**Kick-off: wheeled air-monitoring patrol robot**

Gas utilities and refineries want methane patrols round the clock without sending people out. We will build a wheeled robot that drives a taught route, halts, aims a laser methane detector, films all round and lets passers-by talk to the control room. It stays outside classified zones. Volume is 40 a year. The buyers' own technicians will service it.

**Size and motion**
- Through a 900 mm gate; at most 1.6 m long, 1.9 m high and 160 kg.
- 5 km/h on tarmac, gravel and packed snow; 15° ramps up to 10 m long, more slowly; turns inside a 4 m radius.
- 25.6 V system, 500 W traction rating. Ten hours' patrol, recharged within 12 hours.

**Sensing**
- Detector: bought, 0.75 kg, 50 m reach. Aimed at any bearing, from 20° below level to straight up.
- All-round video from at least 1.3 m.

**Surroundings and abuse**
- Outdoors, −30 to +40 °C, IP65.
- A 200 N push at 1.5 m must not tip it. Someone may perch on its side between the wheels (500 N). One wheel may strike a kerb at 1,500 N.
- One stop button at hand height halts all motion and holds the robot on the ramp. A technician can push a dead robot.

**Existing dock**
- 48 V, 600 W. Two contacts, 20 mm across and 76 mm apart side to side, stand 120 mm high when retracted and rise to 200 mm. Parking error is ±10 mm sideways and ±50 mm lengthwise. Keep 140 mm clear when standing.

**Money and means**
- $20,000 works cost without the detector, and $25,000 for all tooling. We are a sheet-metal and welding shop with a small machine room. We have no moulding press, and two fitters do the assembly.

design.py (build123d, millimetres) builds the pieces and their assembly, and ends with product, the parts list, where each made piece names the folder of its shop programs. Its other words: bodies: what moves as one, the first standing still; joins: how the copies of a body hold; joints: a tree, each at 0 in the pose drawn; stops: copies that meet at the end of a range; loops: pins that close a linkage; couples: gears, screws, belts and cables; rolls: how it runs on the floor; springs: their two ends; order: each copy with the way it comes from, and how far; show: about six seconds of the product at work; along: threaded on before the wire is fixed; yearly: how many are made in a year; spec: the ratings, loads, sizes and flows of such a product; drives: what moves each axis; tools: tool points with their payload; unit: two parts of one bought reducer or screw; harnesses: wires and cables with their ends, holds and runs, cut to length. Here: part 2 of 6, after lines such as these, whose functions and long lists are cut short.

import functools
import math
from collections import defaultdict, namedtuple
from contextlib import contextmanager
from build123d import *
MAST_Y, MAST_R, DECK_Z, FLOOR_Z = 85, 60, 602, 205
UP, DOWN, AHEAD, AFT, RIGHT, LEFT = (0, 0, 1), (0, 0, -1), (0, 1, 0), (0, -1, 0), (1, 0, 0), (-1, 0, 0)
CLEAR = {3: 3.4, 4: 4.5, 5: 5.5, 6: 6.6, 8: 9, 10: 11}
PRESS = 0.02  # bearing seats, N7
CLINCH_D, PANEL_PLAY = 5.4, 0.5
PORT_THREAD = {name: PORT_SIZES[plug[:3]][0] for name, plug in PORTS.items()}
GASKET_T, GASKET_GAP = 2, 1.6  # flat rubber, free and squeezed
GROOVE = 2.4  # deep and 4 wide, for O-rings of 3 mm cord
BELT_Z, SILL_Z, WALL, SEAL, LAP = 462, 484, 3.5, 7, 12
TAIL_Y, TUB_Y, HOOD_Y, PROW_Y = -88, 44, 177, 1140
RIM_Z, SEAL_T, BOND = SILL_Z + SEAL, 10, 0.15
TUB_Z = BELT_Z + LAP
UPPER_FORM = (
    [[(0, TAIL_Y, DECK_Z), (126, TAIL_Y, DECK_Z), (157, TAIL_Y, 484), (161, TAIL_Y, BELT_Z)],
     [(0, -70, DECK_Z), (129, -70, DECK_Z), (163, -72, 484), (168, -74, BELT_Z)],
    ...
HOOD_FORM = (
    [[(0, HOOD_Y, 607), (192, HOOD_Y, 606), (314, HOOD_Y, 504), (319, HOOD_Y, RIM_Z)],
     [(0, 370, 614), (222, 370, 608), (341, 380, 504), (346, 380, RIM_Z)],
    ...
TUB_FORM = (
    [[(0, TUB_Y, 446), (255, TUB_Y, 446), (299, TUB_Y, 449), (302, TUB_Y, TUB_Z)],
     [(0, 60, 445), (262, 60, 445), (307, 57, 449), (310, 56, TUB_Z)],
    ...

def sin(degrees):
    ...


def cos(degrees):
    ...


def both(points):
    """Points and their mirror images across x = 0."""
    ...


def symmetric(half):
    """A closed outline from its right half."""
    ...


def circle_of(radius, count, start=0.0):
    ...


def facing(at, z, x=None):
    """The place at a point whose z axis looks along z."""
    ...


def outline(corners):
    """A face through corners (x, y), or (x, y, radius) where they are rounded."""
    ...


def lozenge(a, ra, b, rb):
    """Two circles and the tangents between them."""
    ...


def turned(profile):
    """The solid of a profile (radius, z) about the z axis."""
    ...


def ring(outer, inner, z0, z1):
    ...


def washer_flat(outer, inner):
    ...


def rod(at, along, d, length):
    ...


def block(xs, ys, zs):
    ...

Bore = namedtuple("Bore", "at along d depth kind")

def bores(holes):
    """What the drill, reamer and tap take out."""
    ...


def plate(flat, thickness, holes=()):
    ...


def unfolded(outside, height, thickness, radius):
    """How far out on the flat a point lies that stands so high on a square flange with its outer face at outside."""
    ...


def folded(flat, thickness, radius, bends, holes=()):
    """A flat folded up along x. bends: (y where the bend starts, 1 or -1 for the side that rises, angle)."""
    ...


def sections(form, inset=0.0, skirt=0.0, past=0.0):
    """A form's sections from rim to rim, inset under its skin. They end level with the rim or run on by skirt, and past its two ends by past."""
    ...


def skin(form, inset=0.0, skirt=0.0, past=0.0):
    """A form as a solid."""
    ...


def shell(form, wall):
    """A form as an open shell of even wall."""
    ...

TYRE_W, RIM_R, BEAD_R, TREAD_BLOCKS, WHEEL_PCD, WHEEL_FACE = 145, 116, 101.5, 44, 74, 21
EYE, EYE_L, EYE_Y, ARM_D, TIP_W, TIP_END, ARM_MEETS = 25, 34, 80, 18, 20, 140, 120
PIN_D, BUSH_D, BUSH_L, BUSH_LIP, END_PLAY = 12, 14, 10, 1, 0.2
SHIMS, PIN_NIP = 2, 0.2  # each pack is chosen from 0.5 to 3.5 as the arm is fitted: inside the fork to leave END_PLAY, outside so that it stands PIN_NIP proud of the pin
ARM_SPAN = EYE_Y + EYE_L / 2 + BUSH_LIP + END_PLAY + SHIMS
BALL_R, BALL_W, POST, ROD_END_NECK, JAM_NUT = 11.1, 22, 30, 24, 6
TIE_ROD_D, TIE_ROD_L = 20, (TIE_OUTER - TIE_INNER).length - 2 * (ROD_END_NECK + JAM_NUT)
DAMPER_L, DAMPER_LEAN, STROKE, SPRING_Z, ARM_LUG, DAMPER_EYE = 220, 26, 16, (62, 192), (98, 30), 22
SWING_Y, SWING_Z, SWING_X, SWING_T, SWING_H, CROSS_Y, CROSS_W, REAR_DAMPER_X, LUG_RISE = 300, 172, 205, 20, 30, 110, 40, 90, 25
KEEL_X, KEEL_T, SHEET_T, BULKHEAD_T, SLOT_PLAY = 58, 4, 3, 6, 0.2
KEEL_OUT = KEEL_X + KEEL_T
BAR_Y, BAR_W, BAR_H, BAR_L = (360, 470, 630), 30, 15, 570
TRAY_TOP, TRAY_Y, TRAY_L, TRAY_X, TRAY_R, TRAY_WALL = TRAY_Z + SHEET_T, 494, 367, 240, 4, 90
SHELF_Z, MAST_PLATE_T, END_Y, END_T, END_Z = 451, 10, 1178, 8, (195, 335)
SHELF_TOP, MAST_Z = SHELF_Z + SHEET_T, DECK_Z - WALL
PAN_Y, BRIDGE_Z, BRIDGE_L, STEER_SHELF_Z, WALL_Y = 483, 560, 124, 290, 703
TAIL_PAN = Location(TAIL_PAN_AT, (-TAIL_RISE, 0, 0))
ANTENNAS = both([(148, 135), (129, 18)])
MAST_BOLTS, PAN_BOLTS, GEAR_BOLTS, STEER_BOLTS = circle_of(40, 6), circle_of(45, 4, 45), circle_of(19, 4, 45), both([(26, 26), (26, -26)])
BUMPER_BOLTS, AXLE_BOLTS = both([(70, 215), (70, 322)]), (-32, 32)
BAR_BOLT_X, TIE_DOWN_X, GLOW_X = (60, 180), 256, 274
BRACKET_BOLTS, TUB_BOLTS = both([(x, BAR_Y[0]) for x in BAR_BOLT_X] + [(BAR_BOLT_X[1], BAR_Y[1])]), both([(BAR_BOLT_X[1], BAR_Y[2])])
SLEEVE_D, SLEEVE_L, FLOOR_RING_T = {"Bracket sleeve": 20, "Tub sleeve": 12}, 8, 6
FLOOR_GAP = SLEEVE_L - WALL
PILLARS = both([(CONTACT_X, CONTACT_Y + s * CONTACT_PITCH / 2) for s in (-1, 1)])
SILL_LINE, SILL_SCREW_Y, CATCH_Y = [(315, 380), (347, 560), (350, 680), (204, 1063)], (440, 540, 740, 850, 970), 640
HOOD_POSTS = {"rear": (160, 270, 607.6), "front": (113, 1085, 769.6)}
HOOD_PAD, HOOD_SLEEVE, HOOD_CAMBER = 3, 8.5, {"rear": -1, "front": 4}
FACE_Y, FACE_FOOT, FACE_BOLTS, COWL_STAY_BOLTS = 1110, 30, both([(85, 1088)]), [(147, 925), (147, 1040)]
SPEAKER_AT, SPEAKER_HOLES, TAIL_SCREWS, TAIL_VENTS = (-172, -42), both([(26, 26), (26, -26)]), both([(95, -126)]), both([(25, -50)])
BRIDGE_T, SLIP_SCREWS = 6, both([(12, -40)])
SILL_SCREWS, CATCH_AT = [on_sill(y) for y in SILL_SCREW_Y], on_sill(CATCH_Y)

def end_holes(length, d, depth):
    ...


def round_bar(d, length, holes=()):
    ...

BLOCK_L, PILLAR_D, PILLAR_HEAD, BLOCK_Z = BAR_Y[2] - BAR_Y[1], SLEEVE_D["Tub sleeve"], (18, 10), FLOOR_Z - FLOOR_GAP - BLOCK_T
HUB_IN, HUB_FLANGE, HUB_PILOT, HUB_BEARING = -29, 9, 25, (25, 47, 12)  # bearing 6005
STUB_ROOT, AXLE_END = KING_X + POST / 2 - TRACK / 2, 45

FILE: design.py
AXLE_TIP = [(8, WHEEL_FACE - 1), (8, AXLE_END - 1.5), (6.5, AXLE_END)]
STUB_PROFILE = [(11.5, STUB_ROOT - POST), (12.51, STUB_ROOT - POST + 1), (12.51, STUB_ROOT), (15, STUB_ROOT), (15, HUB_IN), (12.495, HUB_IN), (12.495, WHEEL_FACE - 1.5),
                (12, WHEEL_FACE - 1), *AXLE_TIP]
HUB_OUTSIDE = [(25, HUB_IN), (26, HUB_IN + 1), (26, HUB_FLANGE - 2), (28, HUB_FLANGE), (44.5, HUB_FLANGE), (45, HUB_FLANGE + 0.5), (45, WHEEL_FACE - 0.5), (44.5, WHEEL_FACE),
               (24.95, WHEEL_FACE), (24.95, HUB_PILOT - 0.8), (24.2, HUB_PILOT)]
HUB_SEAT_R = (HUB_BEARING[1] - PRESS) / 2
FRONT_HUB_OUTSIDE = [(28, HUB_IN), (29, HUB_IN + 1), (29, HUB_FLANGE - 2), (31, HUB_FLANGE), *HUB_OUTSIDE[4:]]
FRONT_HUB_INSIDE = [(24, HUB_IN), (HUB_SEAT_R, HUB_IN + 0.5), (HUB_SEAT_R, HUB_IN + HUB_BEARING[2]), (20.5, HUB_IN + HUB_BEARING[2]), (20.5, WHEEL_FACE - HUB_BEARING[2]),
                    (HUB_SEAT_R, WHEEL_FACE - HUB_BEARING[2]), (HUB_SEAT_R, HUB_PILOT - 0.3), (23.8, HUB_PILOT)]
REAR_HUB_INSIDE = [(10.5, HUB_IN), (10, HUB_IN + 0.5), (10, WHEEL_FACE), (18, WHEEL_FACE), (18, HUB_PILOT)]
HUB_KEY = (6, 12.8)  # DIN 6885 keyway: width, depth from the axis
HUB_HOLES = [Bore((x, y, WHEEL_FACE), DOWN, 8, WHEEL_FACE - HUB_FLANGE, "tap") for x, y in circle_of(WHEEL_PCD / 2, 5)]
SPACER = (30, 2, WHEEL_FACE - HUB_IN - 2 * HUB_BEARING[2])


def make_stub_axle():
    return turned([(0, STUB_PROFILE[0][1]), *STUB_PROFILE, (0, AXLE_END)])


def make_front_hub():
    with BuildPart() as part:
        add(turned(FRONT_HUB_OUTSIDE + FRONT_HUB_INSIDE[::-1]))
        add(bores(HUB_HOLES), mode=Mode.SUBTRACT)
    return part.part


def make_rear_hub():
    with BuildPart() as part:
        add(turned(HUB_OUTSIDE + REAR_HUB_INSIDE[::-1]))
        add(bores(HUB_HOLES), mode=Mode.SUBTRACT)
        add(block((0, HUB_KEY[1]), (-HUB_KEY[0] / 2, HUB_KEY[0] / 2), (HUB_IN, HUB_PILOT)), mode=Mode.SUBTRACT)
    return part.part


def make_hub_spacer():
    return ring(SPACER[0], SPACER[0] - 2 * SPACER[1], 0, SPACER[2])


# ---------------------------------------------------------------- rear swing arm
SWING_SIDE_HOLES = [Bore((SWING_Y, 0, SWING_T), DOWN, BUSH_D, SWING_T, "ream")] + [Bore((y, SWING_H / 2, SWING_T / 2), AFT, 8, 18, "blind") for y in AXLE_BOLTS]
DAMPER_LUG_HOLES = [Bore((0, LUG_RISE, TIP_W), DOWN, BUSH_D, TIP_W, "ream")]
CROSS_L = 2 * SWING_X - SWING_T


def swing_side_flat():
    return outline([(-46, -SWING_H / 2, 8), (SWING_Y + 15, -SWING_H / 2, 14), (SWING_Y + 15, SWING_H / 2, 14), (-46, SWING_H / 2, 2)])


def make_swing_side():
    return plate(swing_side_flat(), SWING_T, SWING_SIDE_HOLES)


def make_swing_tube():
    with BuildPart() as part:
        with BuildSketch(Plane.YZ):
            RectangleRounded(CROSS_W, SWING_H, 4)
            RectangleRounded(CROSS_W - 6, SWING_H - 6, 1, mode=Mode.SUBTRACT)
        extrude(amount=CROSS_L / 2, both=True)
    return part.part


def damper_lug_flat():
    return outline(symmetric([(15, 0), (13, LUG_RISE + 13, 12)]))


def make_damper_lug():
    return plate(damper_lug_flat(), TIP_W, DAMPER_LUG_HOLES)


BRACKET_T, BRACKET_R = 4, 4
BRACKET_X = SWING_X + SWING_T / 2 + BUSH_LIP + END_PLAY + SHIMS + BRACKET_T
BRACKET_BENDS = [(s * (BRACKET_X - BRACKET_T - BRACKET_R), s, 90) for s in (1, -1)]


def pivot_bracket_flat():
    """Its x runs forward from the first floor bar. Two legs reach to the second, so that the axle's moment is taken over both."""
    eye, root, back = unfolded(BRACKET_X, FLOOR_Z - FLOOR_GAP - SWING_Z, BRACKET_T, BRACKET_R), unfolded(BRACKET_X, 22, BRACKET_T, BRACKET_R), SWING_Y - BAR_Y[0]
    front = BAR_Y[1] - BAR_Y[0] + 18
    half = [(22, 150, 25), (front, 162, 8), (front, root, 5), (back + 14, eye + 18, 20), (back - 18, eye + 18, 17), (back - 18, 190, 10), (-22, 130, 30)]
    with BuildSketch() as sketch:
        add(outline([*half, *((p[0], -p[1], *p[2:]) for p in half[::-1])]))
        with Locations((back, eye), (back, -eye)):
            Circle((PIN_D + 0.2) / 2, mode=Mode.SUBTRACT)
        with Locations([(y - BAR_Y[0], x) for x, y in BRACKET_BOLTS]):
            Circle(CLEAR[8] / 2, mode=Mode.SUBTRACT)
    return sketch.sketch


def make_pivot_bracket():
    return folded(pivot_bracket_flat(), BRACKET_T, BRACKET_R, BRACKET_BENDS)


ARM_PIN_L, SWING_PIN_L = 2 * (ARM_SPAN + BULKHEAD_T + SHIMS) - PIN_NIP, 2 * (BRACKET_X + SHIMS) - PIN_NIP
ARM_PIN_HOLES, SWING_PIN_HOLES, TIE_ROD_HOLES = end_holes(ARM_PIN_L, 6, 17), end_holes(SWING_PIN_L, 6, 17), end_holes(TIE_ROD_L, 12, 26)


def make_arm_pin():
    return round_bar(PIN_D, ARM_PIN_L, ARM_PIN_HOLES)


def make_swing_pin():
    return round_bar(PIN_D, SWING_PIN_L, SWING_PIN_HOLES)


def make_tie_rod():
    return round_bar(TIE_ROD_D, TIE_ROD_L, TIE_ROD_HOLES)


# ---------------------------------------------------------------- body
PRINT_WALL, PILOT = 3, 2.8
HATCH_BACK, HATCH_RADII = (176, 216, 20), (40, 200, 100, 40)
HATCH = symmetric([HATCH_BACK, *((x - 11, y, r) for (x, y), r in zip(SILL_LINE, HATCH_RADII)), (176, FACE_Y + 2, 14)])
TAIL_TRIM = [(145, TAIL_Y - 24), (149, -75, 22), (175, -56), (212, -31), (259, -1), (292, 19), (308, 34), (345, 70), (345, TAIL_Y - 24)]
HOOD_TRIM = [(166, HOOD_Y - 24), (330, 324, 60), (343, 364, 100), (368, 460, 10), (400, 460), (400, HOOD_Y - 44), (166, HOOD_Y - 44)]
AXLE_WELL = symmetric([(119, 804, 12), (119, PROW_Y + 14)])
SLOT_TILT, KEEL_SLOT = 155, symmetric([(KEEL_OUT + 10, -722, 11), (KEEL_OUT + 10, -935, 11)])  # as the tub lies on the angle plate
DAMPER_WELL, MAST_HOLE_D, PAN_HOLE_D, GLOW_LEAD = (REAR_DAMPER_X, 191, 60, 42, 20), 96, 60, (GLOW_X, 420)
TUB_WALL_LEAN, TUB_WALL_BOW, DRAIN_D, DRAINS = 34, 0.22, 8, both([(110, 420), (120, 550), (120, 664)])  # two drains in each bay between the floor bars and two ahead of the last bar
TUB_WALL_OUT = Vector(0, -cos(TUB_WALL_LEAN), -sin(TUB_WALL_LEAN))


def on_tub_wall(outward, downward):
    """The place on the flat outer half of the tub's rear wall, by shares of its width and height."""
    (a, b), (c, d) = ((Vector(row[0]), Vector(row[1])) for row in TUB_FORM[0][2:4])
    top, low = a + (b - a) * outward, c + (d - c) * outward
    return facing(top + (low - top) * downward, (low - top).cross((b - a) * (1 - downward) + (d - c) * downward))


TUB_PORTS = {"Motor socket": on_tub_wall(0.62, 0.7), "Axle socket": facing((-28, 227.3, 322), TUB_WALL_OUT)}
# The holes in the upper shell are wide: it grows with heat more than the frame does.
UPPER_SHELL_HOLES = [Bore((x, y, z), DOWN, d, WALL + 1, "drill") for z, d, points in ((DECK_Z, 15, ANTENNAS), (SILL_Z, 7, both([*SILL_SCREWS, CATCH_AT]))) for x, y in points]
HOOD_HOLES = [Bore((x, y, z + 1), DOWN, 11, WALL + 3, "drill") for x, y, z in both(HOOD_POSTS.values())]
TUB_HOLES = [Bore((x, y, FLOOR_Z), UP, d, WALL + 1, "drill") for d, points in (
    (SLEEVE_D["Bracket sleeve"] + 0.25, BRACKET_BOLTS), (SLEEVE_D["Tub sleeve"] + 0.2, TUB_BOLTS), (PILLAR_D + PANEL_PLAY, PILLARS), (DRAIN_D + 0.2, DRAINS),
    (6.6, both([(GLOW_X, y) for y in BAR_Y[::2]])), (11.5, both([GLOW_LEAD]))) for x, y in points]
TUB_HOLES += [Bore(tuple(wall.origin + wall.z_dir), tuple(-wall.z_dir), PORT_THREAD[name] + PANEL_PLAY, WALL + 3, "drill") for name, place in TUB_PORTS.items() for wall in [Plane(place)]]


def through(holes):
    """Holes through a shell, begun clear of its skin."""
    return [rod(Vector(h.at) - Vector(h.along), h.along, h.d, h.depth + 1) for h in holes]


def upper_shell_cuts():
    with BuildSketch() as sketch:
        add(outline(TAIL_TRIM))
        mirror(about=Plane.YZ)
        add(outline(HATCH))
        with Locations((0, MAST_Y)):
            Circle(MAST_HOLE_D / 2)
    return sketch.sketch


def hood_cuts():
    with BuildSketch() as sketch:
        add(outline(HOOD_TRIM))
        mirror(about=Plane.YZ)
        with Locations((0, PAN_Y)):
            Circle(PAN_HOLE_D / 2)
    return sketch.sketch


def tub_cuts():
    with BuildSketch() as sketch:
        add(outline(AXLE_WELL))
        with Locations(both([DAMPER_WELL[:2]])):
            RectangleRounded(*DAMPER_WELL[2:])
    return sketch.sketch


def trimmed(form, cuts, holes):
    with BuildPart() as part:
        add(shell(form, WALL), clean=False)
        extrude(cuts, 900, dir=UP, mode=Mode.SUBTRACT, clean=False)
        add(through(holes), mode=Mode.SUBTRACT, clean=False)
    return part.part


def make_upper_shell():
    return trimmed(UPPER_FORM, upper_shell_cuts(), UPPER_SHELL_HOLES)


def make_hood():
    return trimmed(HOOD_FORM, hood_cuts(), HOOD_HOLES)


def make_tub():
    with BuildPart() as part:
        add(trimmed(TUB_FORM, tub_cuts(), TUB_HOLES), clean=False)
        extrude(Rot(-SLOT_TILT, 0, 0) * outline(KEEL_SLOT), 300, both=True, mode=Mode.SUBTRACT, clean=False)
    return part.part


def hood_seal_flat():
    """A strip of soft foam under the hood's rim."""
    rim = [row[-1] for row in sections(HOOD_FORM)[::-2][::-1] if row[-1].Y > 450]
    line = [(345, 372), *((round(p.X), round(p.Y)) for p in rim)]
    return outline([*((x + 3, y) for x, y in line), *((x - 10, y) for x, y in line[::-1])])


def make_hood_seal():
    return plate(hood_seal_flat(), SEAL_T)


SEAM_CORD_D, SEAM_GAP, SEAM_Z = 5, 3.4, BELT_Z + 8


def make_seam_cord():
    """Runs outside the tub's rim, in the lap"""
    rim = [row[-1] for row in sections(TUB_FORM, -SEAM_GAP / 2) if TUB_Y + 3 < row[-1].Y < FACE_Y + 12]
    with BuildPart() as part:
        with BuildLine() as way:
            Spline(*((p.X - 0.6, p.Y) for p in rim))
        with BuildSketch(Plane(way.line @ 0, z_dir=way.line % 0)):
            Circle(SEAM_CORD_D / 2)
        sweep(path=way.line)
    return part.part


COAMING = (5, 12)


def make_coaming():
    """An upstand round the hatch, behind the hood's seals"""
    width, height = COAMING
    inside = outline(symmetric([HATCH_BACK, *((x + 9, y, r) for (x, y), r in zip(SILL_LINE, HATCH_RADII)), (176, FACE_Y + 10)]))
    with BuildPart() as part:
        with BuildSketch(Plane.XY.offset(SILL_Z - 1)):
            offset(inside, width + 1)
            offset(inside, 1, mode=Mode.SUBTRACT)
            split(bisect_by=Plane.XZ.offset(SHEET_T + COWL_SEAL_T - FACE_Y))
        extrude(amount=DECK_Z + height - SILL_Z)
        add(Pos(0, 0, height) * skin(UPPER_FORM), mode=Mode.INTERSECT, clean=False)
        add(skin(UPPER_FORM), mode=Mode.SUBTRACT, clean=False)
    return part.part


CATCH_Z, CATCH_T, SOCKET_D, BALL_STUD_H = SILL_Z + 17, 3, 14, 24


def make_right_hood_catch():
    """Bonded inside the hood, midway between its screws. Its rubber socket snaps over a ball stud and holds the rim down"""
    x, y = CATCH_AT
    with BuildPart() as part:
        extrude(Plane.XY.offset(CATCH_Z) * outline([(x - 13, y - 14, 8), (x + 30, y - 35), (x + 30, y + 35), (x - 13, y + 14, 8)]), CATCH_T)
        add(block((x + 17, x + 30), (y - 35, y + 35), (CATCH_Z - 4, CATCH_Z + 11)))
        for s in (1, -1):
            extrude(Plane.XZ.offset(s * 13 - y) * outline([(x - 4, CATCH_Z + 1), (x + 18, CATCH_Z + 1), (x + 18, CATCH_Z + 11), (x - 4, CATCH_Z + 4)]), 1.5, both=True)
        add(rod((x, y, CATCH_Z), UP, SOCKET_D, CATCH_T), mode=Mode.SUBTRACT)
        add(skin(HOOD_FORM, WALL + BOND), mode=Mode.INTERSECT, clean=False)
    return part.part


def make_left_hood_catch():
    with BuildPart() as part:
        mirror(make_right_hood_catch(), about=Plane.YZ)
    return part.part


GLOW_SIZE, GLOW_STEM = (18, BAR_Y[2] - BAR_Y[0] + 18), (10, 24)
GLOW_Y, GLOW_HOLES = (BAR_Y[0] + BAR_Y[2]) / 2, [(0, s * (BAR_Y[2] - BAR_Y[0]) / 2) for s in (1, -1)]


def lamp_gasket_flat():
    with BuildSketch() as sketch:
        RectangleRounded(*GLOW_SIZE, 4)
        with Locations(GLOW_HOLES):
            Circle(CLEAR[5] / 2, mode=Mode.SUBTRACT)
        with Locations((0, GLOW_LEAD[1] - GLOW_Y)):
            Circle(GLOW_STEM[0] / 2 - 0.2, mode=Mode.SUBTRACT)
    return sketch.sketch


def make_lamp_gasket():
    return plate(lamp_gasket_flat(), GASKET_T)


def hood_pad_flat():
    return washer_flat(24, 7.8)


def make_hood_pad():
    return plate(hood_pad_flat(), HOOD_PAD)


HOOD_CORD = [(192, 199.5, 601), (224, 226, 578.5), (284, 285, 534), (312, 314, 513.5), (329, 335, 500.5), (338, 358, 491), (343, 378, 487.5)]


def make_hood_cord():
    """Lies on the deck and shoulders, under the hood's rear edge."""
    with BuildPart() as part:
        with BuildLine() as way:
            FilletPolyline(*symmetric(HOOD_CORD[::-1]), radius=30)
        with BuildSketch(Plane(way.wire() @ 0, z_dir=way.wire() % 0)):
            Circle(3)
        sweep(path=way.wire())
    return part.part


# Closed-cell foam on the frame shuts the tub's openings; the cut edges bite a third into it
FOAM_T, FOAM_BITE = 15, 5
WELL_X, WELL_Y = AXLE_WELL[0][0] + FOAM_BITE - FOAM_T, AXLE_WELL[0][1] - FOAM_BITE + FOAM_T


def keel_seal_flat():
    return outline([(WALL_Y - SHEET_T - FOAM_T, FLOOR_Z + 1), (700, FLOOR_Z + 1, 10), (720, 226, 20), (735, 395, 40), (WELL_Y, 424), (WELL_Y, SHELF_Z), (760, SHELF_Z), (708, 405, 40), (WALL_Y - SHEET_T - FOAM_T, 240)])


def make_keel_seal():
    return plate(keel_seal_flat(), FOAM_T)


def floor_seal_flat():
    return outline(symmetric([(KEEL_OUT, FLOOR_Z + 1), (KEEL_OUT, TRAY_TOP), (KEEL_X, TRAY_TOP), (KEEL_X, TRAY_TOP + 20)]))


def make_floor_seal():
    return plate(floor_seal_flat(), FOAM_T)


def well_seal_flat():
    return outline([(WELL_Y - FOAM_T, SHELF_Z), (WELL_Y - FOAM_T, 424), (910, 436), (1025, 436), (1025, SHELF_Z)])


def make_well_seal():
    return plate(well_seal_flat(), FOAM_T)


def corner_seal_flat():
    half = (WELL_X - KEEL_OUT - FOAM_T) / 2
    return outline(symmetric([(half, 424), (half, SHELF_Z)]))


def make_corner_seal():
    return plate(corner_seal_flat(), FOAM_T)


def tail_seal_flat():
    return outline(symmetric([(270, 447), (301, 449, 5), (309, 466), (303, 477), (296, 477), (290, 464), (KEEL_OUT, 464), (KEEL_OUT, 458), (KEEL_X, 458), (KEEL_X, 464)]))


def make_tail_seal():
    return plate(tail_seal_flat(), FOAM_T)


BOOT_RISE, BOOT_WALL, BOOT_SEAT = 184.3, 2, Plane.XY.rotated((DAMPER_LEAN + TUB_WALL_LEAN - 90, 0, 0))  # up the damper to the tub's wall, and that wall
BOOT_INSIDE = [(0, -25), (26, -25), (24.6, 15, 2), (7.7, 15), (7.7, 15 + BOOT_WALL), (0, 15 + BOOT_WALL)]


def make_damper_boot():
    """About the damper's axis. Its flange lies on the outside of the tub; its cap grips the neck of the top eye."""
    with BuildPart() as part:
        add(turned([(0, -25), (26 + BOOT_WALL, -25), (24.5 + BOOT_WALL, 15 + BOOT_WALL, 4), (0, 15 + BOOT_WALL)]))
        split(bisect_by=BOOT_SEAT)
        with BuildSketch(BOOT_SEAT):
            RectangleRounded(80, 92, 25)
        extrude(amount=-BOOT_WALL)
        add(turned(BOOT_INSIDE), mode=Mode.SUBTRACT)
    return part.part


TAIL_FACE, TAIL_SONAR, TAIL_LAMP, TAIL_LAMP_SIZE = -145, (114, 581), (64, 545), (50, 19)
TAIL_ROWS = [(510, 149, 94, -138), (535, 146, 120, TAIL_FACE), (566, 141, 137, TAIL_FACE), (DECK_Z + 0.5, 133, 134, TAIL_FACE)]  # z, half width at the shell and at the tail, y of the tail


def make_tail_panel():
    def body(inset, front):
        rows = [(z + inset * ((k == 0) - (k == len(TAIL_ROWS) - 1)), a, b, y) for k, (z, a, b, y) in enumerate(TAIL_ROWS)]
        return Solid.make_loft([Pos(0, 0, z) * outline(symmetric([(b - inset, y + inset, 10 - inset), (a - inset, front)])).wire() for z, a, b, y in rows], ruled=True)

    front = TAIL_Y - BOND
    with BuildPart() as part:
        add(body(0, front))
        fillet([e for e in part.edges().group_by(Axis.Z)[-1] if e.center().Y < front - 1], 6)
        for at in both([(TAIL_LAMP[0] - 4, TAIL_FACE, 576)]):  # brows over the lamps
            add(facing(at, AFT) * turned([(0, -1), (17, -1), (9, 6, 14), (0, 6)]))
        add(body(PRINT_WALL + 1, front + 1), mode=Mode.SUBTRACT)
        add(block((-110, 110), (TAIL_FACE + 4, front), (560, 592)), mode=Mode.SUBTRACT)
        for x, y in TAIL_SCREWS:  # lugs that lie on the tail pan
            add(TAIL_PAN * block((x - 8, x + 8), (y - 26, y + 7), (SHEET_T, SHEET_T + 12)))
            add(block((x - 8, x + 8), (front - 14, front), (512, 526)))
            add(TAIL_PAN * rod((x, y, 0), UP, PILOT, 20), mode=Mode.SUBTRACT)
        with BuildSketch(Plane.XZ.offset(-TAIL_FACE - 8)):
            with Locations(both([TAIL_SONAR])):
                Circle(9.2)
            with Locations(both([TAIL_LAMP])):
                SlotOverall(TAIL_LAMP_SIZE[0] - 3.8, TAIL_LAMP_SIZE[1] - 3.8)
        extrude(amount=12, mode=Mode.SUBTRACT)
    return part.part


NOSE_Y, NOSE_BACK, NOSE_WALL, NOSE_SONARS, STATUS_LAMP = END_Y + END_T + 3, 1040, 3, both([(56, 366), (90, 366)]), (210, 26, 1164, 464)
STATUS_LAMP_RIM, STATUS_LAMP_PLAY = 3, 1.2  # the lens covers the play round the lamp's body
NOSE_ROWS = [(158, 92, 1150), (188, 104, NOSE_Y), (386, 128, NOSE_Y), (418, 146, 1166), (446, 184, 1164)]  # z, half width, y of the front


def make_nose():
    def body(inset):
        rows = [(z + (inset if k == 0 else bool(inset) * (k == len(NOSE_ROWS) - 1)), x, y) for k, (z, x, y) in enumerate(NOSE_ROWS)]
        return Solid.make_loft([Pos(0, 0, z) * outline(symmetric([(x - inset, NOSE_BACK - inset), (x - inset, y - inset, 20 - inset)])).wire() for z, x, y in rows], ruled=True)

    width, height, lamp_y, lamp_z = STATUS_LAMP
    with BuildPart() as part:
        add(body(0))
        add(body(NOSE_WALL), mode=Mode.SUBTRACT)
        with BuildPart() as lip:  # closes the ends of tub and upper shell
            extrude(Pos(0, 0, NOSE_ROWS[-1][0] - 2) * outline(symmetric([(187, PROW_Y + BOND), (172, lamp_y + 1, 16)])), SILL_Z + 2 - NOSE_ROWS[-1][0])
            fillet([e for e in lip.edges().group_by(Axis.Z)[-1] if e.center().Y > PROW_Y + 1], 5)
            add(block((-160, 160), (PROW_Y, lamp_y - 3), (448, SILL_Z - 4)), mode=Mode.SUBTRACT)
        with BuildSketch(Plane.XZ.offset(-NOSE_Y)):
            with Locations(NOSE_SONARS):
                Circle(9.2)
            with Locations(BUMPER_BOLTS):
                Circle(CLEAR[8] / 2)
            with Locations((0, lamp_z)):
                RectangleRounded(*(size - 2 * STATUS_LAMP_RIM + STATUS_LAMP_PLAY for size in (width, height)), 3)
        extrude(amount=32, mode=Mode.SUBTRACT)
    return part.part


BUMPER_T, BUMPER_R, BUMPER_KNEE, BUMPER_ANGLE = 4, 4, 187, 50
BUMPER_BENDS = [(BUMPER_KNEE, -1, BUMPER_ANGLE)]


def bumper_flat():
    with BuildSketch() as sketch:
        add(outline(symmetric([(94, BUMPER_KNEE - 36, 10), (94, BUMPER_KNEE + 10), (80, 342, 16)])))
        with Locations([(24 * k, 244) for k in range(-2, 3)]):
            SlotOverall(166, 11, rotation=90, mode=Mode.SUBTRACT)
        with Locations(BUMPER_BOLTS):
            Circle(CLEAR[8] / 2, mode=Mode.SUBTRACT)
    return sketch.sketch


def make_bumper():
    return folded(bumper_flat(), BUMPER_T, BUMPER_R, BUMPER_BENDS)


# The cowl's face carries the path camera, eight lamps, the stereo pair and the console.
# The console is read only in service, with its cover off; the cover has two screws and no hinge
FACE_R, COWL_CAMERAS, LAMP_Z, CONSOLE_Z = 4, [(0, 722), (60, 598), (-60, 598)], 662, 522
LAMP_LEDS, LAMP_BOARD, LAMP_HOLES = [(x, y) for y in (15, -15) for x in (-54, -18, 18, 54)], (170, 64), both([(79, 26), (79, -26)])
CONSOLE_SCREWS = both([(98, CONSOLE_Z + 8)])
FACE_BENDS = [(FACE_Y - SHEET_T - FACE_R, 1, 90)]
COWL_FACE_HOLES = [Bore((x, FACE_Y, z - SHELF_TOP), AFT, d, SHEET_T, kind)
                   for d, kind, points in ((CLINCH_D, "drill", CONSOLE_SCREWS), (3, "tap", [(x, LAMP_Z + y) for x, y in LAMP_HOLES])) for x, z in points]
CONSOLE_COVER, CONSOLE_GAP, CAMERA_D, CAMERA_FLATS = (220, 68), 1.3, 24, 22


def camera_hole():
    """Two flats keep the camera level."""
    with BuildSketch() as sketch:
        Circle(CAMERA_D / 2 + 0.2)
        Rectangle(CAMERA_FLATS + 0.2, 2 * CAMERA_D, mode=Mode.INTERSECT)
    return sketch.sketch


def cowl_edge(dx=0, dz=0):
    """The right edge of the cowl's face above the sill, 3 inside the hood, or moved out from there."""
    return [(191 + dx, SILL_Z + SEAL_T), (181 + dx, 625, 150), (145 + dx, 756 + dz, 12), (70, 764 + dz, 300), (0, 766 + dz, 400)]


def cowl_face_flat():
    def at(x, z, *radius):
        return (x, unfolded(FACE_Y, z - SHELF_TOP, SHEET_T, FACE_R), *radius)

    hole = camera_hole()
    with BuildSketch() as sketch:
        add(outline(symmetric([at(68, 476), (68, FACE_Y - FACE_FOOT, 4), (104, FACE_Y - FACE_FOOT, 4), at(104, 476), at(170, 476), at(170, SILL_Z + 4), at(186, SILL_Z + 4), *(at(*p) for p in cowl_edge())])))
        with Locations([at(*p) for p in COWL_CAMERAS]):
            add(hole, mode=Mode.SUBTRACT)
        with Locations([at(x, LAMP_Z + y) for x, y in LAMP_LEDS]):
            Circle(10.1, mode=Mode.SUBTRACT)
        with Locations(FACE_BOLTS):
            Circle(CLEAR[4] / 2, mode=Mode.SUBTRACT)
        with Locations(at(0, CONSOLE_Z - 10)):
            RectangleRounded(110, 36, 5, mode=Mode.SUBTRACT)
    return sketch.sketch


def make_cowl_face():
    return folded(cowl_face_flat(), SHEET_T, FACE_R, FACE_BENDS, COWL_FACE_HOLES)


# Two stays are welded behind the face and screwed to the front shelf
COWL_STAY_X, COWL_STAY_H = 128, 240


def cowl_stay_bends(side):
    return [(-side * (COWL_STAY_X + SHEET_T + FACE_R), side, 90)]


def cowl_stay_flat(side):
    """Its x runs forward; the foot points outward."""
    def web(y, height, *radius):
        return (y, side * unfolded(-COWL_STAY_X, height, SHEET_T, FACE_R), *radius)

    (bolt_x, back), (_, front) = COWL_STAY_BOLTS
    face, toe = FACE_Y - SHEET_T, -side * (bolt_x + 9)
    with BuildSketch() as sketch:
        add(outline([(back - 12, toe, 4), (front + 12, toe, 4), web(front + 12, 12), web(face, 12), web(face, COWL_STAY_H), web(face - 16, COWL_STAY_H, 8), web(back - 12, 24, 8)]))
        add(outline([web(back + 32, 34, 8), web(face - 22, 34, 8), web(face - 22, COWL_STAY_H - 50, 8)]), mode=Mode.SUBTRACT)
        with Locations([(y, -side * x) for x, y in COWL_STAY_BOLTS]):
            Circle(CLEAR[5] / 2, mode=Mode.SUBTRACT)
    return sketch.sketch


def make_right_cowl_stay():
    return folded(cowl_stay_flat(1), SHEET_T, FACE_R, cowl_stay_bends(1))


def make_left_cowl_stay():
    return folded(cowl_stay_flat(-1), SHEET_T, FACE_R, cowl_stay_bends(-1))


def make_cowl_bezel():
    """Bevelled frames round the stereo pair, the lamps and the path camera."""
    frames = [(102, 564, 8), (95, 630, 4), (88, 630), (77, 700, 6), (48, 700), (64, 726, 3), (38, 752, 3)]
    wells = [[(88, 578, 4), (85, 618, 4)], [(77, 632, 4), (69, 692, 4)], [(30, 703, 2), (48, 726, 2), (32, 742, 2)]]
    with BuildPart() as part:
        extrude(outline(symmetric(frames)), 7)
        for well in wells:
            loft([outline(symmetric(well)), Pos(0, 0, 7) * offset(outline(symmetric(well)), 3.5, mode=Mode.PRIVATE)], mode=Mode.SUBTRACT)
    return part.part


COWL_SEAL_T, SILL_SEAL_T, CONSOLE_SEAL_T = 8, 3, 2


def cowl_seal_flat():
    outer = [(192, SILL_Z - 1), (192, SILL_Z + SEAL_T - 1), *cowl_edge(8, 6)]
    inner = [(162, SILL_Z - 1), (178, SILL_Z + 24), *cowl_edge(-12, -12)[1:]]
    return outline(symmetric(outer) + symmetric(inner)[::-1])


def make_cowl_seal():
    return plate(cowl_seal_flat(), COWL_SEAL_T)


def sill_seal_flat():
    """A curtain from the sill down to shelf and tub, against spray from the front axle."""
    return outline(symmetric([(134, SHELF_TOP - 1), (134, SHELF_Z - 1.5), (195.5, SHELF_Z + 1, 10), (199.5, TUB_Z), (206, TUB_Z), (203, SILL_Z - 2.5, 5), (170, SILL_Z - 2.5), (170, SILL_Z)]))


def make_sill_seal():
    return plate(sill_seal_flat(), SILL_SEAL_T)


def console_seal_flat():
    with BuildSketch() as sketch:
        RectangleRounded(*CONSOLE_COVER, 8)
        RectangleRounded(164, 58, 5, mode=Mode.SUBTRACT)
        with Locations([(x, z - CONSOLE_Z) for x, z in CONSOLE_SCREWS]):
            Circle(4.7, mode=Mode.SUBTRACT)
    return sketch.sketch


def make_console_seal():
    return plate(console_seal_flat(), CONSOLE_SEAL_T)


def make_console_cover():
    with BuildPart() as part:
        for inset, mode in ((0, Mode.ADD), (PRINT_WALL, Mode.SUBTRACT)):
            for z, width, height in ((0, *CONSOLE_COVER), (18 - inset, 170, 52)):
                with BuildSketch(Plane.XY.offset(z)):
                    RectangleRounded(min(width, 176 if inset else width) - 2 * inset, height - 2 * inset, 8 - inset)
            loft(mode=mode)
        with BuildSketch(Plane.XY.offset(18)):  # grip
            with Locations((0, 10)):
                SlotOverall(100, 8)
        extrude(amount=6)
        for x, z in CONSOLE_SCREWS:
            add(rod((x, z - CONSOLE_Z, 0), DOWN, 9, CONSOLE_GAP))
            add([rod((x, z - CONSOLE_Z, 4), DOWN, CLEAR[4], 6), rod((x, z - CONSOLE_Z, 4), UP, 9, 20)], mode=Mode.SUBTRACT)
    return part.part


# The drive cover and the transaxle are drawn about the middle of the rear axle.
MOTOR_AT, COVER_FRONT, COVER_SCREWS = (-12, 76), 71, [(65, 40), (-90, 8)]
LEVER_AT, LEVER_LEAN, LEVER_THROW = (-62, 88), 38, 50
LEVER_X, LEVER_T, LOCK_DROP, LOCK_SCREW_L, LEVER_CAM = 141, 8, 28, 16, 8
LOCK_AT = Vector(LEVER_X, LEVER_AT[0], LEVER_AT[1] - LOCK_DROP)

def make_drive_cover():
    def body(inset):
        low, front = -5 - inset, COVER_FRONT - inset
        with BuildPart() as lump:
            with BuildPart() as motor_box:
                extrude(Pos(0, 0, low) * outline([(-192 + inset, -66 + inset, 14 - inset), (-62, -105 + inset, 14 - inset), (-42, -92 + inset), (-42, front), (-192 + inset, front, 14 - inset)]), 138 - inset - low)
                chamfer([e for e in motor_box.edges().group_by(Axis.Z)[-1] if e.center().X < -43], 9 - inset * 0.6)
                add(rod((-191, -61, low), UP, 9 + 2 * inset, 150), mode=Mode.SUBTRACT)  # flute down the corner
            extrude(Plane.YZ.offset(-50) * outline([(-84 + inset, low), (front, low), (front, 140 - inset, 30 - inset), (-84 + inset, 140 - inset, 30 - inset)]), 60)
            with BuildPart() as hump:
                extrude(Plane.YZ.offset(inset) * outline([(-106 + inset, low), (front, low), (front, 105 - inset, 40 - inset), (5, 184 - inset, 50 - inset), (-72, 184 - inset, 40 - inset), (-106 + inset, 140 - inset, 24 - inset)]), 138 - 2 * inset)
                fillet([e for side in (0, -1) for e in hump.edges().group_by(Axis.X)[side] if e.center().Z > low + 1], 12 - inset)
        return lump.part

    with BuildPart() as part:
        add(body(0))
        for x in (16, 40, 112):  # ribs over the gear case
            extrude(Plane.YZ.offset(x) * outline([(-109, -5), (40, -5), (66, 120), (6, 188, 54), (-74, 188, 44), (-109, 142, 27)]), 7)
        add(rod((44, -90, 159), RIGHT, 8, 72))  # bead across its shoulder
        with BuildSketch(Plane.XY.offset(136)):  # ribs over the motor
            add(lozenge((-170, -42), 5, (-56, -72), 5))
            add(lozenge((-120, 45), 5, (-58, -50), 5))
        extrude(amount=7)
        add(body(PRINT_WALL), mode=Mode.SUBTRACT)
        with BuildSketch(Plane.YZ):
            with Locations((0, -10)):
                SlotCenterToCenter(20, 44, rotation=90)
        extrude(amount=200, both=True, mode=Mode.SUBTRACT)
        with BuildSketch(Plane.YZ):  # the freewheel lever's shaft and the boss for its lock screw
            with Locations((LEVER_AT[0], 0)):
                SlotCenterToCenter(2 * LEVER_AT[1], 13, rotation=90)
        extrude(amount=200, mode=Mode.SUBTRACT)
        add([rod((x, 60, z), AHEAD, CLEAR[5], 20) for x, z in COVER_SCREWS], mode=Mode.SUBTRACT)
        with BuildSketch(Plane.XZ.offset(-60)):  # cable ways, open below so that the cover lifts off the leads
            with Locations((-15, MOTOR_AT[1]), (-146, MOTOR_AT[1])):
                SlotOverall(46, 24)
                Rectangle(12, 90, align=(Align.CENTER, Align.MAX))
        extrude(amount=-20, mode=Mode.SUBTRACT)
    return part.part


# ---------------------------------------------------------------- mast, drawn about its axis at true heights
# The foot is bolted down first. The tube slides over it, and six screws under the collar hold it.
MAST_WALL, MAST_TOP, FOOT_H, FOOT_FLANGE, FOOT_PILOT, FOOT_SCREW_Z, CUP_SCREW_Z = 3, 1258, 60, 20, 3, DECK_Z + 10, 1246
MAST_START, MAST_WINDOW, POD_SCREWS = DECK_Z + 1, (34, 785, 955), (764, 974)
CUP_RING_Z, MAST_LEAD_IN = 1235, (1, 2.5)  # the cup's O-ring 108 x 3 seals under its screws; the tube's chamfer for it, wide and long
FOOT_R, FOOT_WAYS = MAST_R - MAST_WALL - 0.15, [Vector(p) for p in circle_of(1, 6, 30)]
# The foot stands on the mast plate, metal to metal, and overhangs the deck. Its six bolts press the O-ring in its rebate onto the deck, by 18 to 30% as the deck is 3.5 to 4 thick.
FOOT_SEAT_R, DECK_RING_R, DECK_RING_GAP = MAST_HOLE_D / 2 - 1.5, 50.3, 3.3  # O-ring 100 x 4
FOOT_OUTSIDE = [(29.3, -FOOT_PILOT), (29.8, 0.5 - FOOT_PILOT), (29.8, 0), (FOOT_SEAT_R - 0.5, 0), (FOOT_SEAT_R, 0.5), (FOOT_SEAT_R, WALL + 0.8), (DECK_RING_R, WALL + 0.8),
                (DECK_RING_R, WALL + DECK_RING_GAP), (FOOT_R, WALL + DECK_RING_GAP), (FOOT_R, FOOT_H - 3), (FOOT_R - 1, FOOT_H)]
FOOT_INSIDE = [(27, -FOOT_PILOT), (26, 1 - FOOT_PILOT), (26, FOOT_FLANGE - 2), (28, FOOT_FLANGE), (52, FOOT_FLANGE), (52, FOOT_H - 1), (53, FOOT_H)]
MAST_FOOT_HOLES = ([Bore((x, y, 0), UP, CLEAR[8], FOOT_FLANGE, "drill") for x, y in MAST_BOLTS]
                   + [Bore(tuple(way * FOOT_R + Vector(0, 0, FOOT_SCREW_Z - MAST_Z)), tuple(-way), 6, 15, "blind") for way in FOOT_WAYS])
HEAD_SCREW_WAYS = [Vector(p) for p in circle_of(1, 3, 90)]
MAST_TUBE_HOLES = ([Bore((0, -MAST_R, z), AHEAD, 3, MAST_WALL + 0.5, "tap") for z in POD_SCREWS]
                   + [Bore(tuple(way * MAST_R + Vector(0, 0, z)), tuple(-way), d, MAST_WALL + 0.5, "drill")
                      for z, d, ways in ((CUP_SCREW_Z, 4, HEAD_SCREW_WAYS), (FOOT_SCREW_Z, CLEAR[6], FOOT_WAYS)) for way in ways])


def make_mast_foot():
    with BuildPart() as part:
        add(turned(FOOT_OUTSIDE + FOOT_INSIDE[::-1]))
        add(bores(MAST_FOOT_HOLES), mode=Mode.SUBTRACT)
    return part.part


MAST_MOUTH = [(MAST_R - MAST_WALL + MAST_LEAD_IN[0], MAST_TOP), (MAST_R - MAST_WALL, MAST_TOP - MAST_LEAD_IN[1])]


def make_mast_tube():
    width, low, high = MAST_WINDOW
    with BuildPart() as part:
        add(turned([(MAST_R - MAST_WALL, MAST_START), (MAST_R, MAST_START), (MAST_R, MAST_TOP), *MAST_MOUTH]))
        with BuildSketch(Plane.XZ):
            with Locations((0, (low + high) / 2)):
                SlotOverall(high - low, width, rotation=90)
        extrude(amount=MAST_R + 1, mode=Mode.SUBTRACT)
        add(through(MAST_TUBE_HOLES), mode=Mode.SUBTRACT)
    return part.part


def make_mast_collar():
    """Hides the tube's screws and keeps the jet off its end; the seal is under the foot."""
    return turned([(63.8, 0), (71.5, 0), (69.5, 14, 12), (MAST_R + 2, 27), (MAST_R + 0.2, 27), (MAST_R + 0.2, 19), (63.8, 15)])


PANEL_LEAN, PANEL_SIZE, BUTTON_AT, KEY_AT = 11, (66, 136), -43, (0, -97, 804)
PANEL = facing((0, -108, 922), (0, -cos(PANEL_LEAN), sin(PANEL_LEAN)))
PANEL_BOARD, PANEL_BOARD_HOLES, PANE_T = [(25, -18), (25, 48), (14, 59)], [(0, 41), (9, -13)], 2
PANEL_LEDS, PANEL_LAMPS = [(x, y) for x in (-18, 0, 18) for y in (-9, 5, 19, 33)], both([(8, 52)])


def make_mast_pod():
    def body(inset):
        top, low = ((PANEL * Pos(0, y, -inset)).position for y in (77 - inset, -76 + inset))
        with BuildPart() as lump:
            extrude(Plane.YZ * outline([(-30, 735 + inset), (-64 + inset, 748 + inset), (KEY_AT[1] + inset, 782 + inset / 2, 8), (KEY_AT[1] + inset, 826 + inset / 2, 6), (low.Y, low.Z, 5),
                                        (top.Y, top.Z, 5), (-30, 985 - inset)]), 60, both=True)
            extrude(Plane.XZ * outline(symmetric([(20 - inset, 744 + inset, 18 - inset), (44 - inset, 860, 150), (37 - inset, 999 - inset, 32 - inset)])), 140, mode=Mode.INTERSECT)
        return lump.part

    with BuildPart() as part:
        add(body(0))
        add(body(4), mode=Mode.SUBTRACT)
        add(rod((0, -50, POD_SCREWS[0]), AFT, 13, 40))  # the lower screw stands in a closed well
        add(body(0), mode=Mode.INTERSECT)
        add(PANEL * rod((0, BUTTON_AT, -3), DOWN, 34, 3))
        extrude(PANEL * panel_window_flat(0.2, False), -PANE_T, mode=Mode.SUBTRACT)
        extrude(PANEL * outline(symmetric([(x + 1, y + math.copysign(1, y)) for x, y in PANEL_BOARD])), -6, mode=Mode.SUBTRACT)
        for x, y in PANEL_BOARD_HOLES:  # bars behind the board
            add(PANEL * block((-37, 37), (y - 4, y + 4), (-16, -9)))
            add([PANEL * rod((x, y, -7), DOWN, 7, 3), *(PANEL * block((s * 29, s * 37), (y - 4, y + 4), (-10, -3)) for s in (1, -1))])
            add(PANEL * rod((x, y, 0), DOWN, 2.3, 20), mode=Mode.SUBTRACT)
        add(block((-33, 33), (-MAST_R - 5, -50), (POD_SCREWS[1] - 7, POD_SCREWS[1] + 6)))
        for z in POD_SCREWS:
            add([rod((0, -50, z), AFT, CLEAR[3], 20), rod((0, -MAST_R - 5, z), AFT, 7, 50)], mode=Mode.SUBTRACT)
        add([PANEL * rod((0, BUTTON_AT, 0), DOWN, 22.4, 7), rod(KEY_AT, AHEAD, 19.4, 6), rod((0, 0, 700), UP, 2 * MAST_R, 320)], mode=Mode.SUBTRACT)  # IEC 60947 22 mm and 19 mm panel holes
    return part.part


def panel_window_flat(play=0.0, pierced=True):
    with BuildSketch() as sketch:
        RectangleRounded(PANEL_SIZE[0] + 2 * play, PANEL_SIZE[1] + 2 * play, 27)
        if pierced:
            with Locations((0, BUTTON_AT)):
                Circle(20.3, mode=Mode.SUBTRACT)
            with Locations(PANEL_LEDS + PANEL_LAMPS):
                Circle(3, mode=Mode.SUBTRACT)
    return sketch.sketch


def make_panel_window():
    return plate(panel_window_flat(), PANE_T)


PANEL_SEAL_T = 1


def panel_seal_flat():
    """Behind the window; it grips each 5 mm LED."""
    with BuildSketch() as sketch:
        add(outline(symmetric(PANEL_BOARD)))
        with Locations(PANEL_LEDS + PANEL_LAMPS):
            Circle(2.25, mode=Mode.SUBTRACT)
    return sketch.sketch


def make_panel_seal():
    return plate(panel_seal_flat(), PANEL_SEAL_T)


SKIRT_Z, CUP_TOP, RING_TOP, LID_TOP, CAMERA_Z, CAMERA_SEAT = 1388, 1440, 1512, 1566, 1460, 108
STROBE_Z, STROBE_SIZE, STROBE_T, STROBE_R, STROBE_BOARD_Z, STROBE_BOARD, LID_SCREW_Z = 1484, (24, 10), 3, 112.5, 1479, (214, 160), 1504
RING_WAYS, STROBE_WAYS = [Vector(p) for p in circle_of(1, 6)], [Vector(p) for p in circle_of(1, 12, 15)]
POSITION_CAMERA, RING_SCREWS, STROBE_SCREWS, CUP_BAR_Z = Vector(0, -104, 1412), circle_of(95, 3, 90), circle_of(91, 3, 30), 1275


def camera_dimple():
    """The cone round a camera's seat, and its hole."""
    with BuildPart() as part:
        add(turned([(0, 0), (16.5, 0), (30, 10), (0, 10)]))
        extrude(camera_hole(), -10)
    return part.part


def on_ring(way, radius, z):
    return facing(way * radius + Vector(0, 0, z), way, way.cross(Vector(DOWN)))


def make_camera_cup():
    spigot = MAST_R - MAST_WALL - 0.2
    with BuildPart() as part:
        add(turned([(spigot - 1, 1228), (spigot, 1229), (spigot, MAST_TOP), (64, MAST_TOP), (88, 1282, 30), (102, 1372, 200), (106, 1400), (107, CUP_TOP),
                    (104, CUP_TOP), (103, 1400), (99, 1372, 200), (85, 1284, 27), (62, 1262), (spigot - 12, 1262), (spigot - 12, 1228)]))
        add(ring(2 * MAST_R, 2 * (MAST_R - MAST_WALL - GROOVE), CUP_RING_Z - 2, CUP_RING_Z + 2), mode=Mode.SUBTRACT)
        add(block((-60, 60), (-2, 2), (CUP_BAR_Z - 14, CUP_BAR_Z + 10)))  # the mast's cables are tied to this bar
        add([block((x - 2, x + 2), (-2, 2), (CUP_BAR_Z - 4, CUP_BAR_Z + 4)) for x in (-15, -5, 5, 15)], mode=Mode.SUBTRACT)
        for way in HEAD_SCREW_WAYS:
            add(rod(way * 46 + Vector(0, 0, CUP_SCREW_Z), way, PILOT, 15), mode=Mode.SUBTRACT)
            add(facing((0, 0, 0), UP, way) * block((89, 105), (-6, 6), (CUP_TOP - 12, CUP_TOP)))
        add([rod((x, y, CUP_TOP), DOWN, PILOT, 12) for x, y in RING_SCREWS], mode=Mode.SUBTRACT)
        add(rod(POSITION_CAMERA, AHEAD, 40, 6))
        add(facing(POSITION_CAMERA, AFT) * camera_dimple(), mode=Mode.SUBTRACT)
    return part.part


def make_camera_ring():
    with BuildPart() as part:
        add(turned([(107.4, SKIRT_Z), (110, SKIRT_Z), (112, CUP_TOP), (114, RING_TOP), (110.5, RING_TOP), (108.5, CUP_TOP + 4), (107.4, CUP_TOP)]))
        extrude(Plane.XZ * outline(symmetric([(58, SKIRT_Z - 2), (28, CUP_TOP - 2, 14)])), 130, mode=Mode.SUBTRACT)  # the skirt rises round the position camera
        for way in HEAD_SCREW_WAYS:
            add(facing((0, 0, 0), UP, way) * block((89, 110), (-7, 7), (CUP_TOP, CUP_TOP + 3)))
            add(facing((0, 0, 0), UP, -way) * block((86, 111), (-5, 5), (STROBE_BOARD_Z - 9, STROBE_BOARD_Z)))
            add([rod(way * 105 + Vector(0, 0, LID_SCREW_Z), way, 3.2, 12), rod(way * 113 + Vector(0, 0, LID_SCREW_Z), way, 6.5, 3)], mode=Mode.SUBTRACT)
        add([rod((x, y, CUP_TOP), UP, 4, 4) for x, y in RING_SCREWS] + [rod((x, y, STROBE_BOARD_Z), DOWN, 2.3, 10) for x, y in STROBE_SCREWS], mode=Mode.SUBTRACT)
        for way in RING_WAYS:
            seat = on_ring(way, CAMERA_SEAT, CAMERA_Z)
            add(seat * turned([(0, -4), (18.5, -4), (18.5, -0.8), (22, 1), (22, 2), (0, 2)]))  # the boss runs into the wall all round
            add(seat * camera_dimple(), mode=Mode.SUBTRACT)
        for way in STROBE_WAYS:
            extrude(on_ring(way, 105, STROBE_Z) * strobe_window_flat(0.1), 12, mode=Mode.SUBTRACT)
    return part.part


def strobe_window_flat(play=0.0):
    with BuildSketch() as sketch:
        SlotOverall(STROBE_SIZE[0] + 2 * play, STROBE_SIZE[1] + 2 * play)
    return sketch.sketch


def make_strobe_window():
    return plate(strobe_window_flat(), STROBE_T)


ZOOM_BOLTS, ZOOM_R, ZOOM_BASE, ZOOM_Z, ZOOM_SLOT = circle_of(45, 4, 45), 64, 12, 1646, 50


def make_ring_lid():
    with BuildPart() as part:
        add(turned([(108.7, RING_TOP - 18), (109.6, RING_TOP - 17), (109.6, RING_TOP - 16), (107.7, RING_TOP - 16), (107.7, RING_TOP - 12), (109.9, RING_TOP - 12), (110.2, RING_TOP),
                    (116, RING_TOP), (116, 1519, 10), (111, 1537, 14), (72, 1555, 10), (68, LID_TOP), (58.5, LID_TOP), (58.5, LID_TOP - GROOVE), (54.5, LID_TOP - GROOVE), (54.5, LID_TOP),
                    (16, LID_TOP), (16, LID_TOP - 4), (50, LID_TOP - 4), (52, LID_TOP - 6), (66, LID_TOP - 6), (70, 1552), (108, 1534, 11), (112, 1518), (101.5, 1515), (101.5, RING_TOP - 18)]))
        add([rod((x, y, LID_TOP), DOWN, CLEAR[4], 5) for x, y in ZOOM_BOLTS], mode=Mode.SUBTRACT)
        add([rod(way * 102.8 + Vector(0, 0, LID_SCREW_Z), way, 2.3, 12) for way in HEAD_SCREW_WAYS], mode=Mode.SUBTRACT)
    return part.part


# ---------------------------------------------------------------- gas detector head
# The pan stack stands on the head bridge, at z = 0.
PAN_Z, PAN_H, PAN_FLANGE, PAN_BEARING, PAN_SEATS, PAN_TOP = BRIDGE_Z + BRIDGE_T, 104, 10, (20, 32, 7), (6, 90), 118  # bearings 6804
GEAR_T, WORM_OFFSET, GEAR_BORE, GEAR_FLAT, WORM_RATIO = 36, 23, 15, 6.5, 50
TILT = Vector(0, 410, 772)
CHEEK, STUB_SEAT, TILT_GEAR_X, TILT_BEARING, TILT_BEARING_X = (46, 70), 55, -7, (15, 24, 5), 33  # bearings 6802
STUB_SCREWS, STUB_FLANGE_R, STUB_NECK_R, TILT_SEAL_X = {"drive": circle_of(13, 6, 90), "cable": circle_of(13, 3, 90)}, 17, 8.99, 38.5
YOKE_HOLES = [Bore((STUB_SEAT, 0, 0), LEFT, 18, 2 * STUB_SEAT, "ream")]  # both cheeks in one pass
# Four screws from the side hold the yoke on the shaft's head, and a dowel clocks it. They are reached at any tilt and without power.
PAN_HEAD, YOKE_WAYS, YOKE_SEAT_R, YOKE_DOWEL = (22, 10), [Vector(p) for p in circle_of(1, 4, 45)], 29.5, (-17, 0)
PAN_R = PAN_HEAD[0] + 2  # the pedestal's O-ring seals here, and clears the shaft's head when the hood is lifted
PAN_HOUSING_OUTSIDE = [(51.5, 0), (52, 0.5), (52, PAN_FLANGE - 0.5), (51.5, PAN_FLANGE), (PAN_R + 3, PAN_FLANGE), (PAN_R, PAN_FLANGE + 3), (PAN_R, PAN_H - 2.5), (PAN_R - 1, PAN_H)]
PAN_SEAT_R = (PAN_BEARING[1] - PRESS) / 2
PAN_HOUSING_INSIDE = [(23, 0), (23, 4), (16.5, 4), (PAN_SEAT_R, 4.5), (PAN_SEAT_R, PAN_SEATS[0] + PAN_BEARING[2]), (14, PAN_SEATS[0] + PAN_BEARING[2]), (14, PAN_SEATS[1]),
                      (PAN_SEAT_R, PAN_SEATS[1]), (PAN_SEAT_R, PAN_H - 0.5), (16.5, PAN_H)]
PAN_HOUSING_HOLES = [Bore((x, y, PAN_FLANGE), DOWN, CLEAR[6], PAN_FLANGE, "drill") for x, y in PAN_BOLTS]
SHAFT_END, COLLAR_Z = -BRIDGE_T - GEAR_T, PAN_SEATS[1] + PAN_BEARING[2]
PLUG_WELL_D, PLUG_WELL_Z = 14, 38  # takes the head's plug and its slack
PAN_SHAFT_OUTSIDE = [(7, SHAFT_END), (7.49, SHAFT_END + 0.5), (7.49, -1), (9.2, -1), (10, -0.2), (10, PAN_SEATS[1] - 2), (10.005, PAN_SEATS[1] - 1), (10.005, COLLAR_Z), (11.25, COLLAR_Z),
                     (12, COLLAR_Z + 1.5), (12, PAN_TOP - PAN_HEAD[1]), (PAN_HEAD[0] - 1, PAN_TOP - PAN_HEAD[1]), (PAN_HEAD[0], PAN_TOP - PAN_HEAD[1] + 1.5),
                     (PAN_HEAD[0], PAN_TOP - 0.5), (PAN_HEAD[0] - 0.5, PAN_TOP)]
PAN_SHAFT_INSIDE = [(4.5, SHAFT_END), (4.5, PLUG_WELL_Z - 0.9), (PLUG_WELL_D / 2, PLUG_WELL_Z), (PLUG_WELL_D / 2, PAN_TOP)]
PAN_SHAFT_HOLES = ([Bore(tuple(way * PAN_HEAD[0] + Vector(0, 0, PAN_TOP - PAN_HEAD[1] / 2)), tuple(-way), 4, 10, "blind") for way in YOKE_WAYS]
                   + [Bore((*YOKE_DOWEL, PAN_TOP), DOWN, 4, PAN_HEAD[1], "ream")])
PAN_FLAT, PAN_THREAD = (SHAFT_END, -4), (-1, 7)


def make_pan_housing():
    with BuildPart() as part:
        add(turned(PAN_HOUSING_OUTSIDE + PAN_HOUSING_INSIDE[::-1]))
        add(bores(PAN_HOUSING_HOLES), mode=Mode.SUBTRACT)
    return part.part


PAN_SPACER = (24, 1.5, PAN_SEATS[1] - PAN_SEATS[0] - PAN_BEARING[2])  # the ring nut clamps both inner rings through it


def make_pan_spacer():
    d, wall, length = PAN_SPACER
    return ring(d, d - 2 * wall, 0, length)


def make_pan_shaft():
    with BuildPart() as part:
        add(turned(PAN_SHAFT_OUTSIDE + PAN_SHAFT_INSIDE[::-1]))
        add(bores(PAN_SHAFT_HOLES), mode=Mode.SUBTRACT)
        add(block((GEAR_FLAT, 10), (-10, 10), PAN_FLAT), mode=Mode.SUBTRACT)
    return part.part


# The trunnions point inward along z from their seats in the yoke.
TRUNNION_L, TRUNNION_FLAT = {"drive": STUB_SEAT + TILT_GEAR_X + GEAR_T / 2, "cable": STUB_SEAT - TILT_BEARING_X + 2}, 28
TRUNNION_HOLES = {kind: [Bore((x, y, -2.5), UP, 3.2, 2.5, "drill") for x, y in points] for kind, points in STUB_SCREWS.items()}


def trunnion_outside(length):
    """The two necks hold the head between the inner rings of its bearings."""
    neck = STUB_SEAT - TILT_BEARING_X - TILT_BEARING[2] - 0.3
    return [(STUB_FLANGE_R, -2.5), (STUB_FLANGE_R, 0), (STUB_NECK_R, 0), (STUB_NECK_R, neck - 0.3), (STUB_NECK_R - 0.3, neck), (7.49, neck), (7.49, length - 0.5), (7, length)]


def trunnion(kind):
    with BuildPart() as part:
        add(turned([*trunnion_outside(TRUNNION_L[kind]), (4.5, TRUNNION_L[kind]), (4.5, -2.5)]))
        add(bores(TRUNNION_HOLES[kind]), mode=Mode.SUBTRACT)
    return part.part


def make_cable_trunnion():
    return trunnion("cable")


def make_drive_trunnion():
    with BuildPart() as part:
        add(trunnion("drive"))
        add(block((GEAR_FLAT, 10), (-10, 10), (TRUNNION_FLAT, TRUNNION_L["drive"])), mode=Mode.SUBTRACT)
    return part.part


SLIP_DROP, SLIP_FOOT = GEAR_T + 8, 5
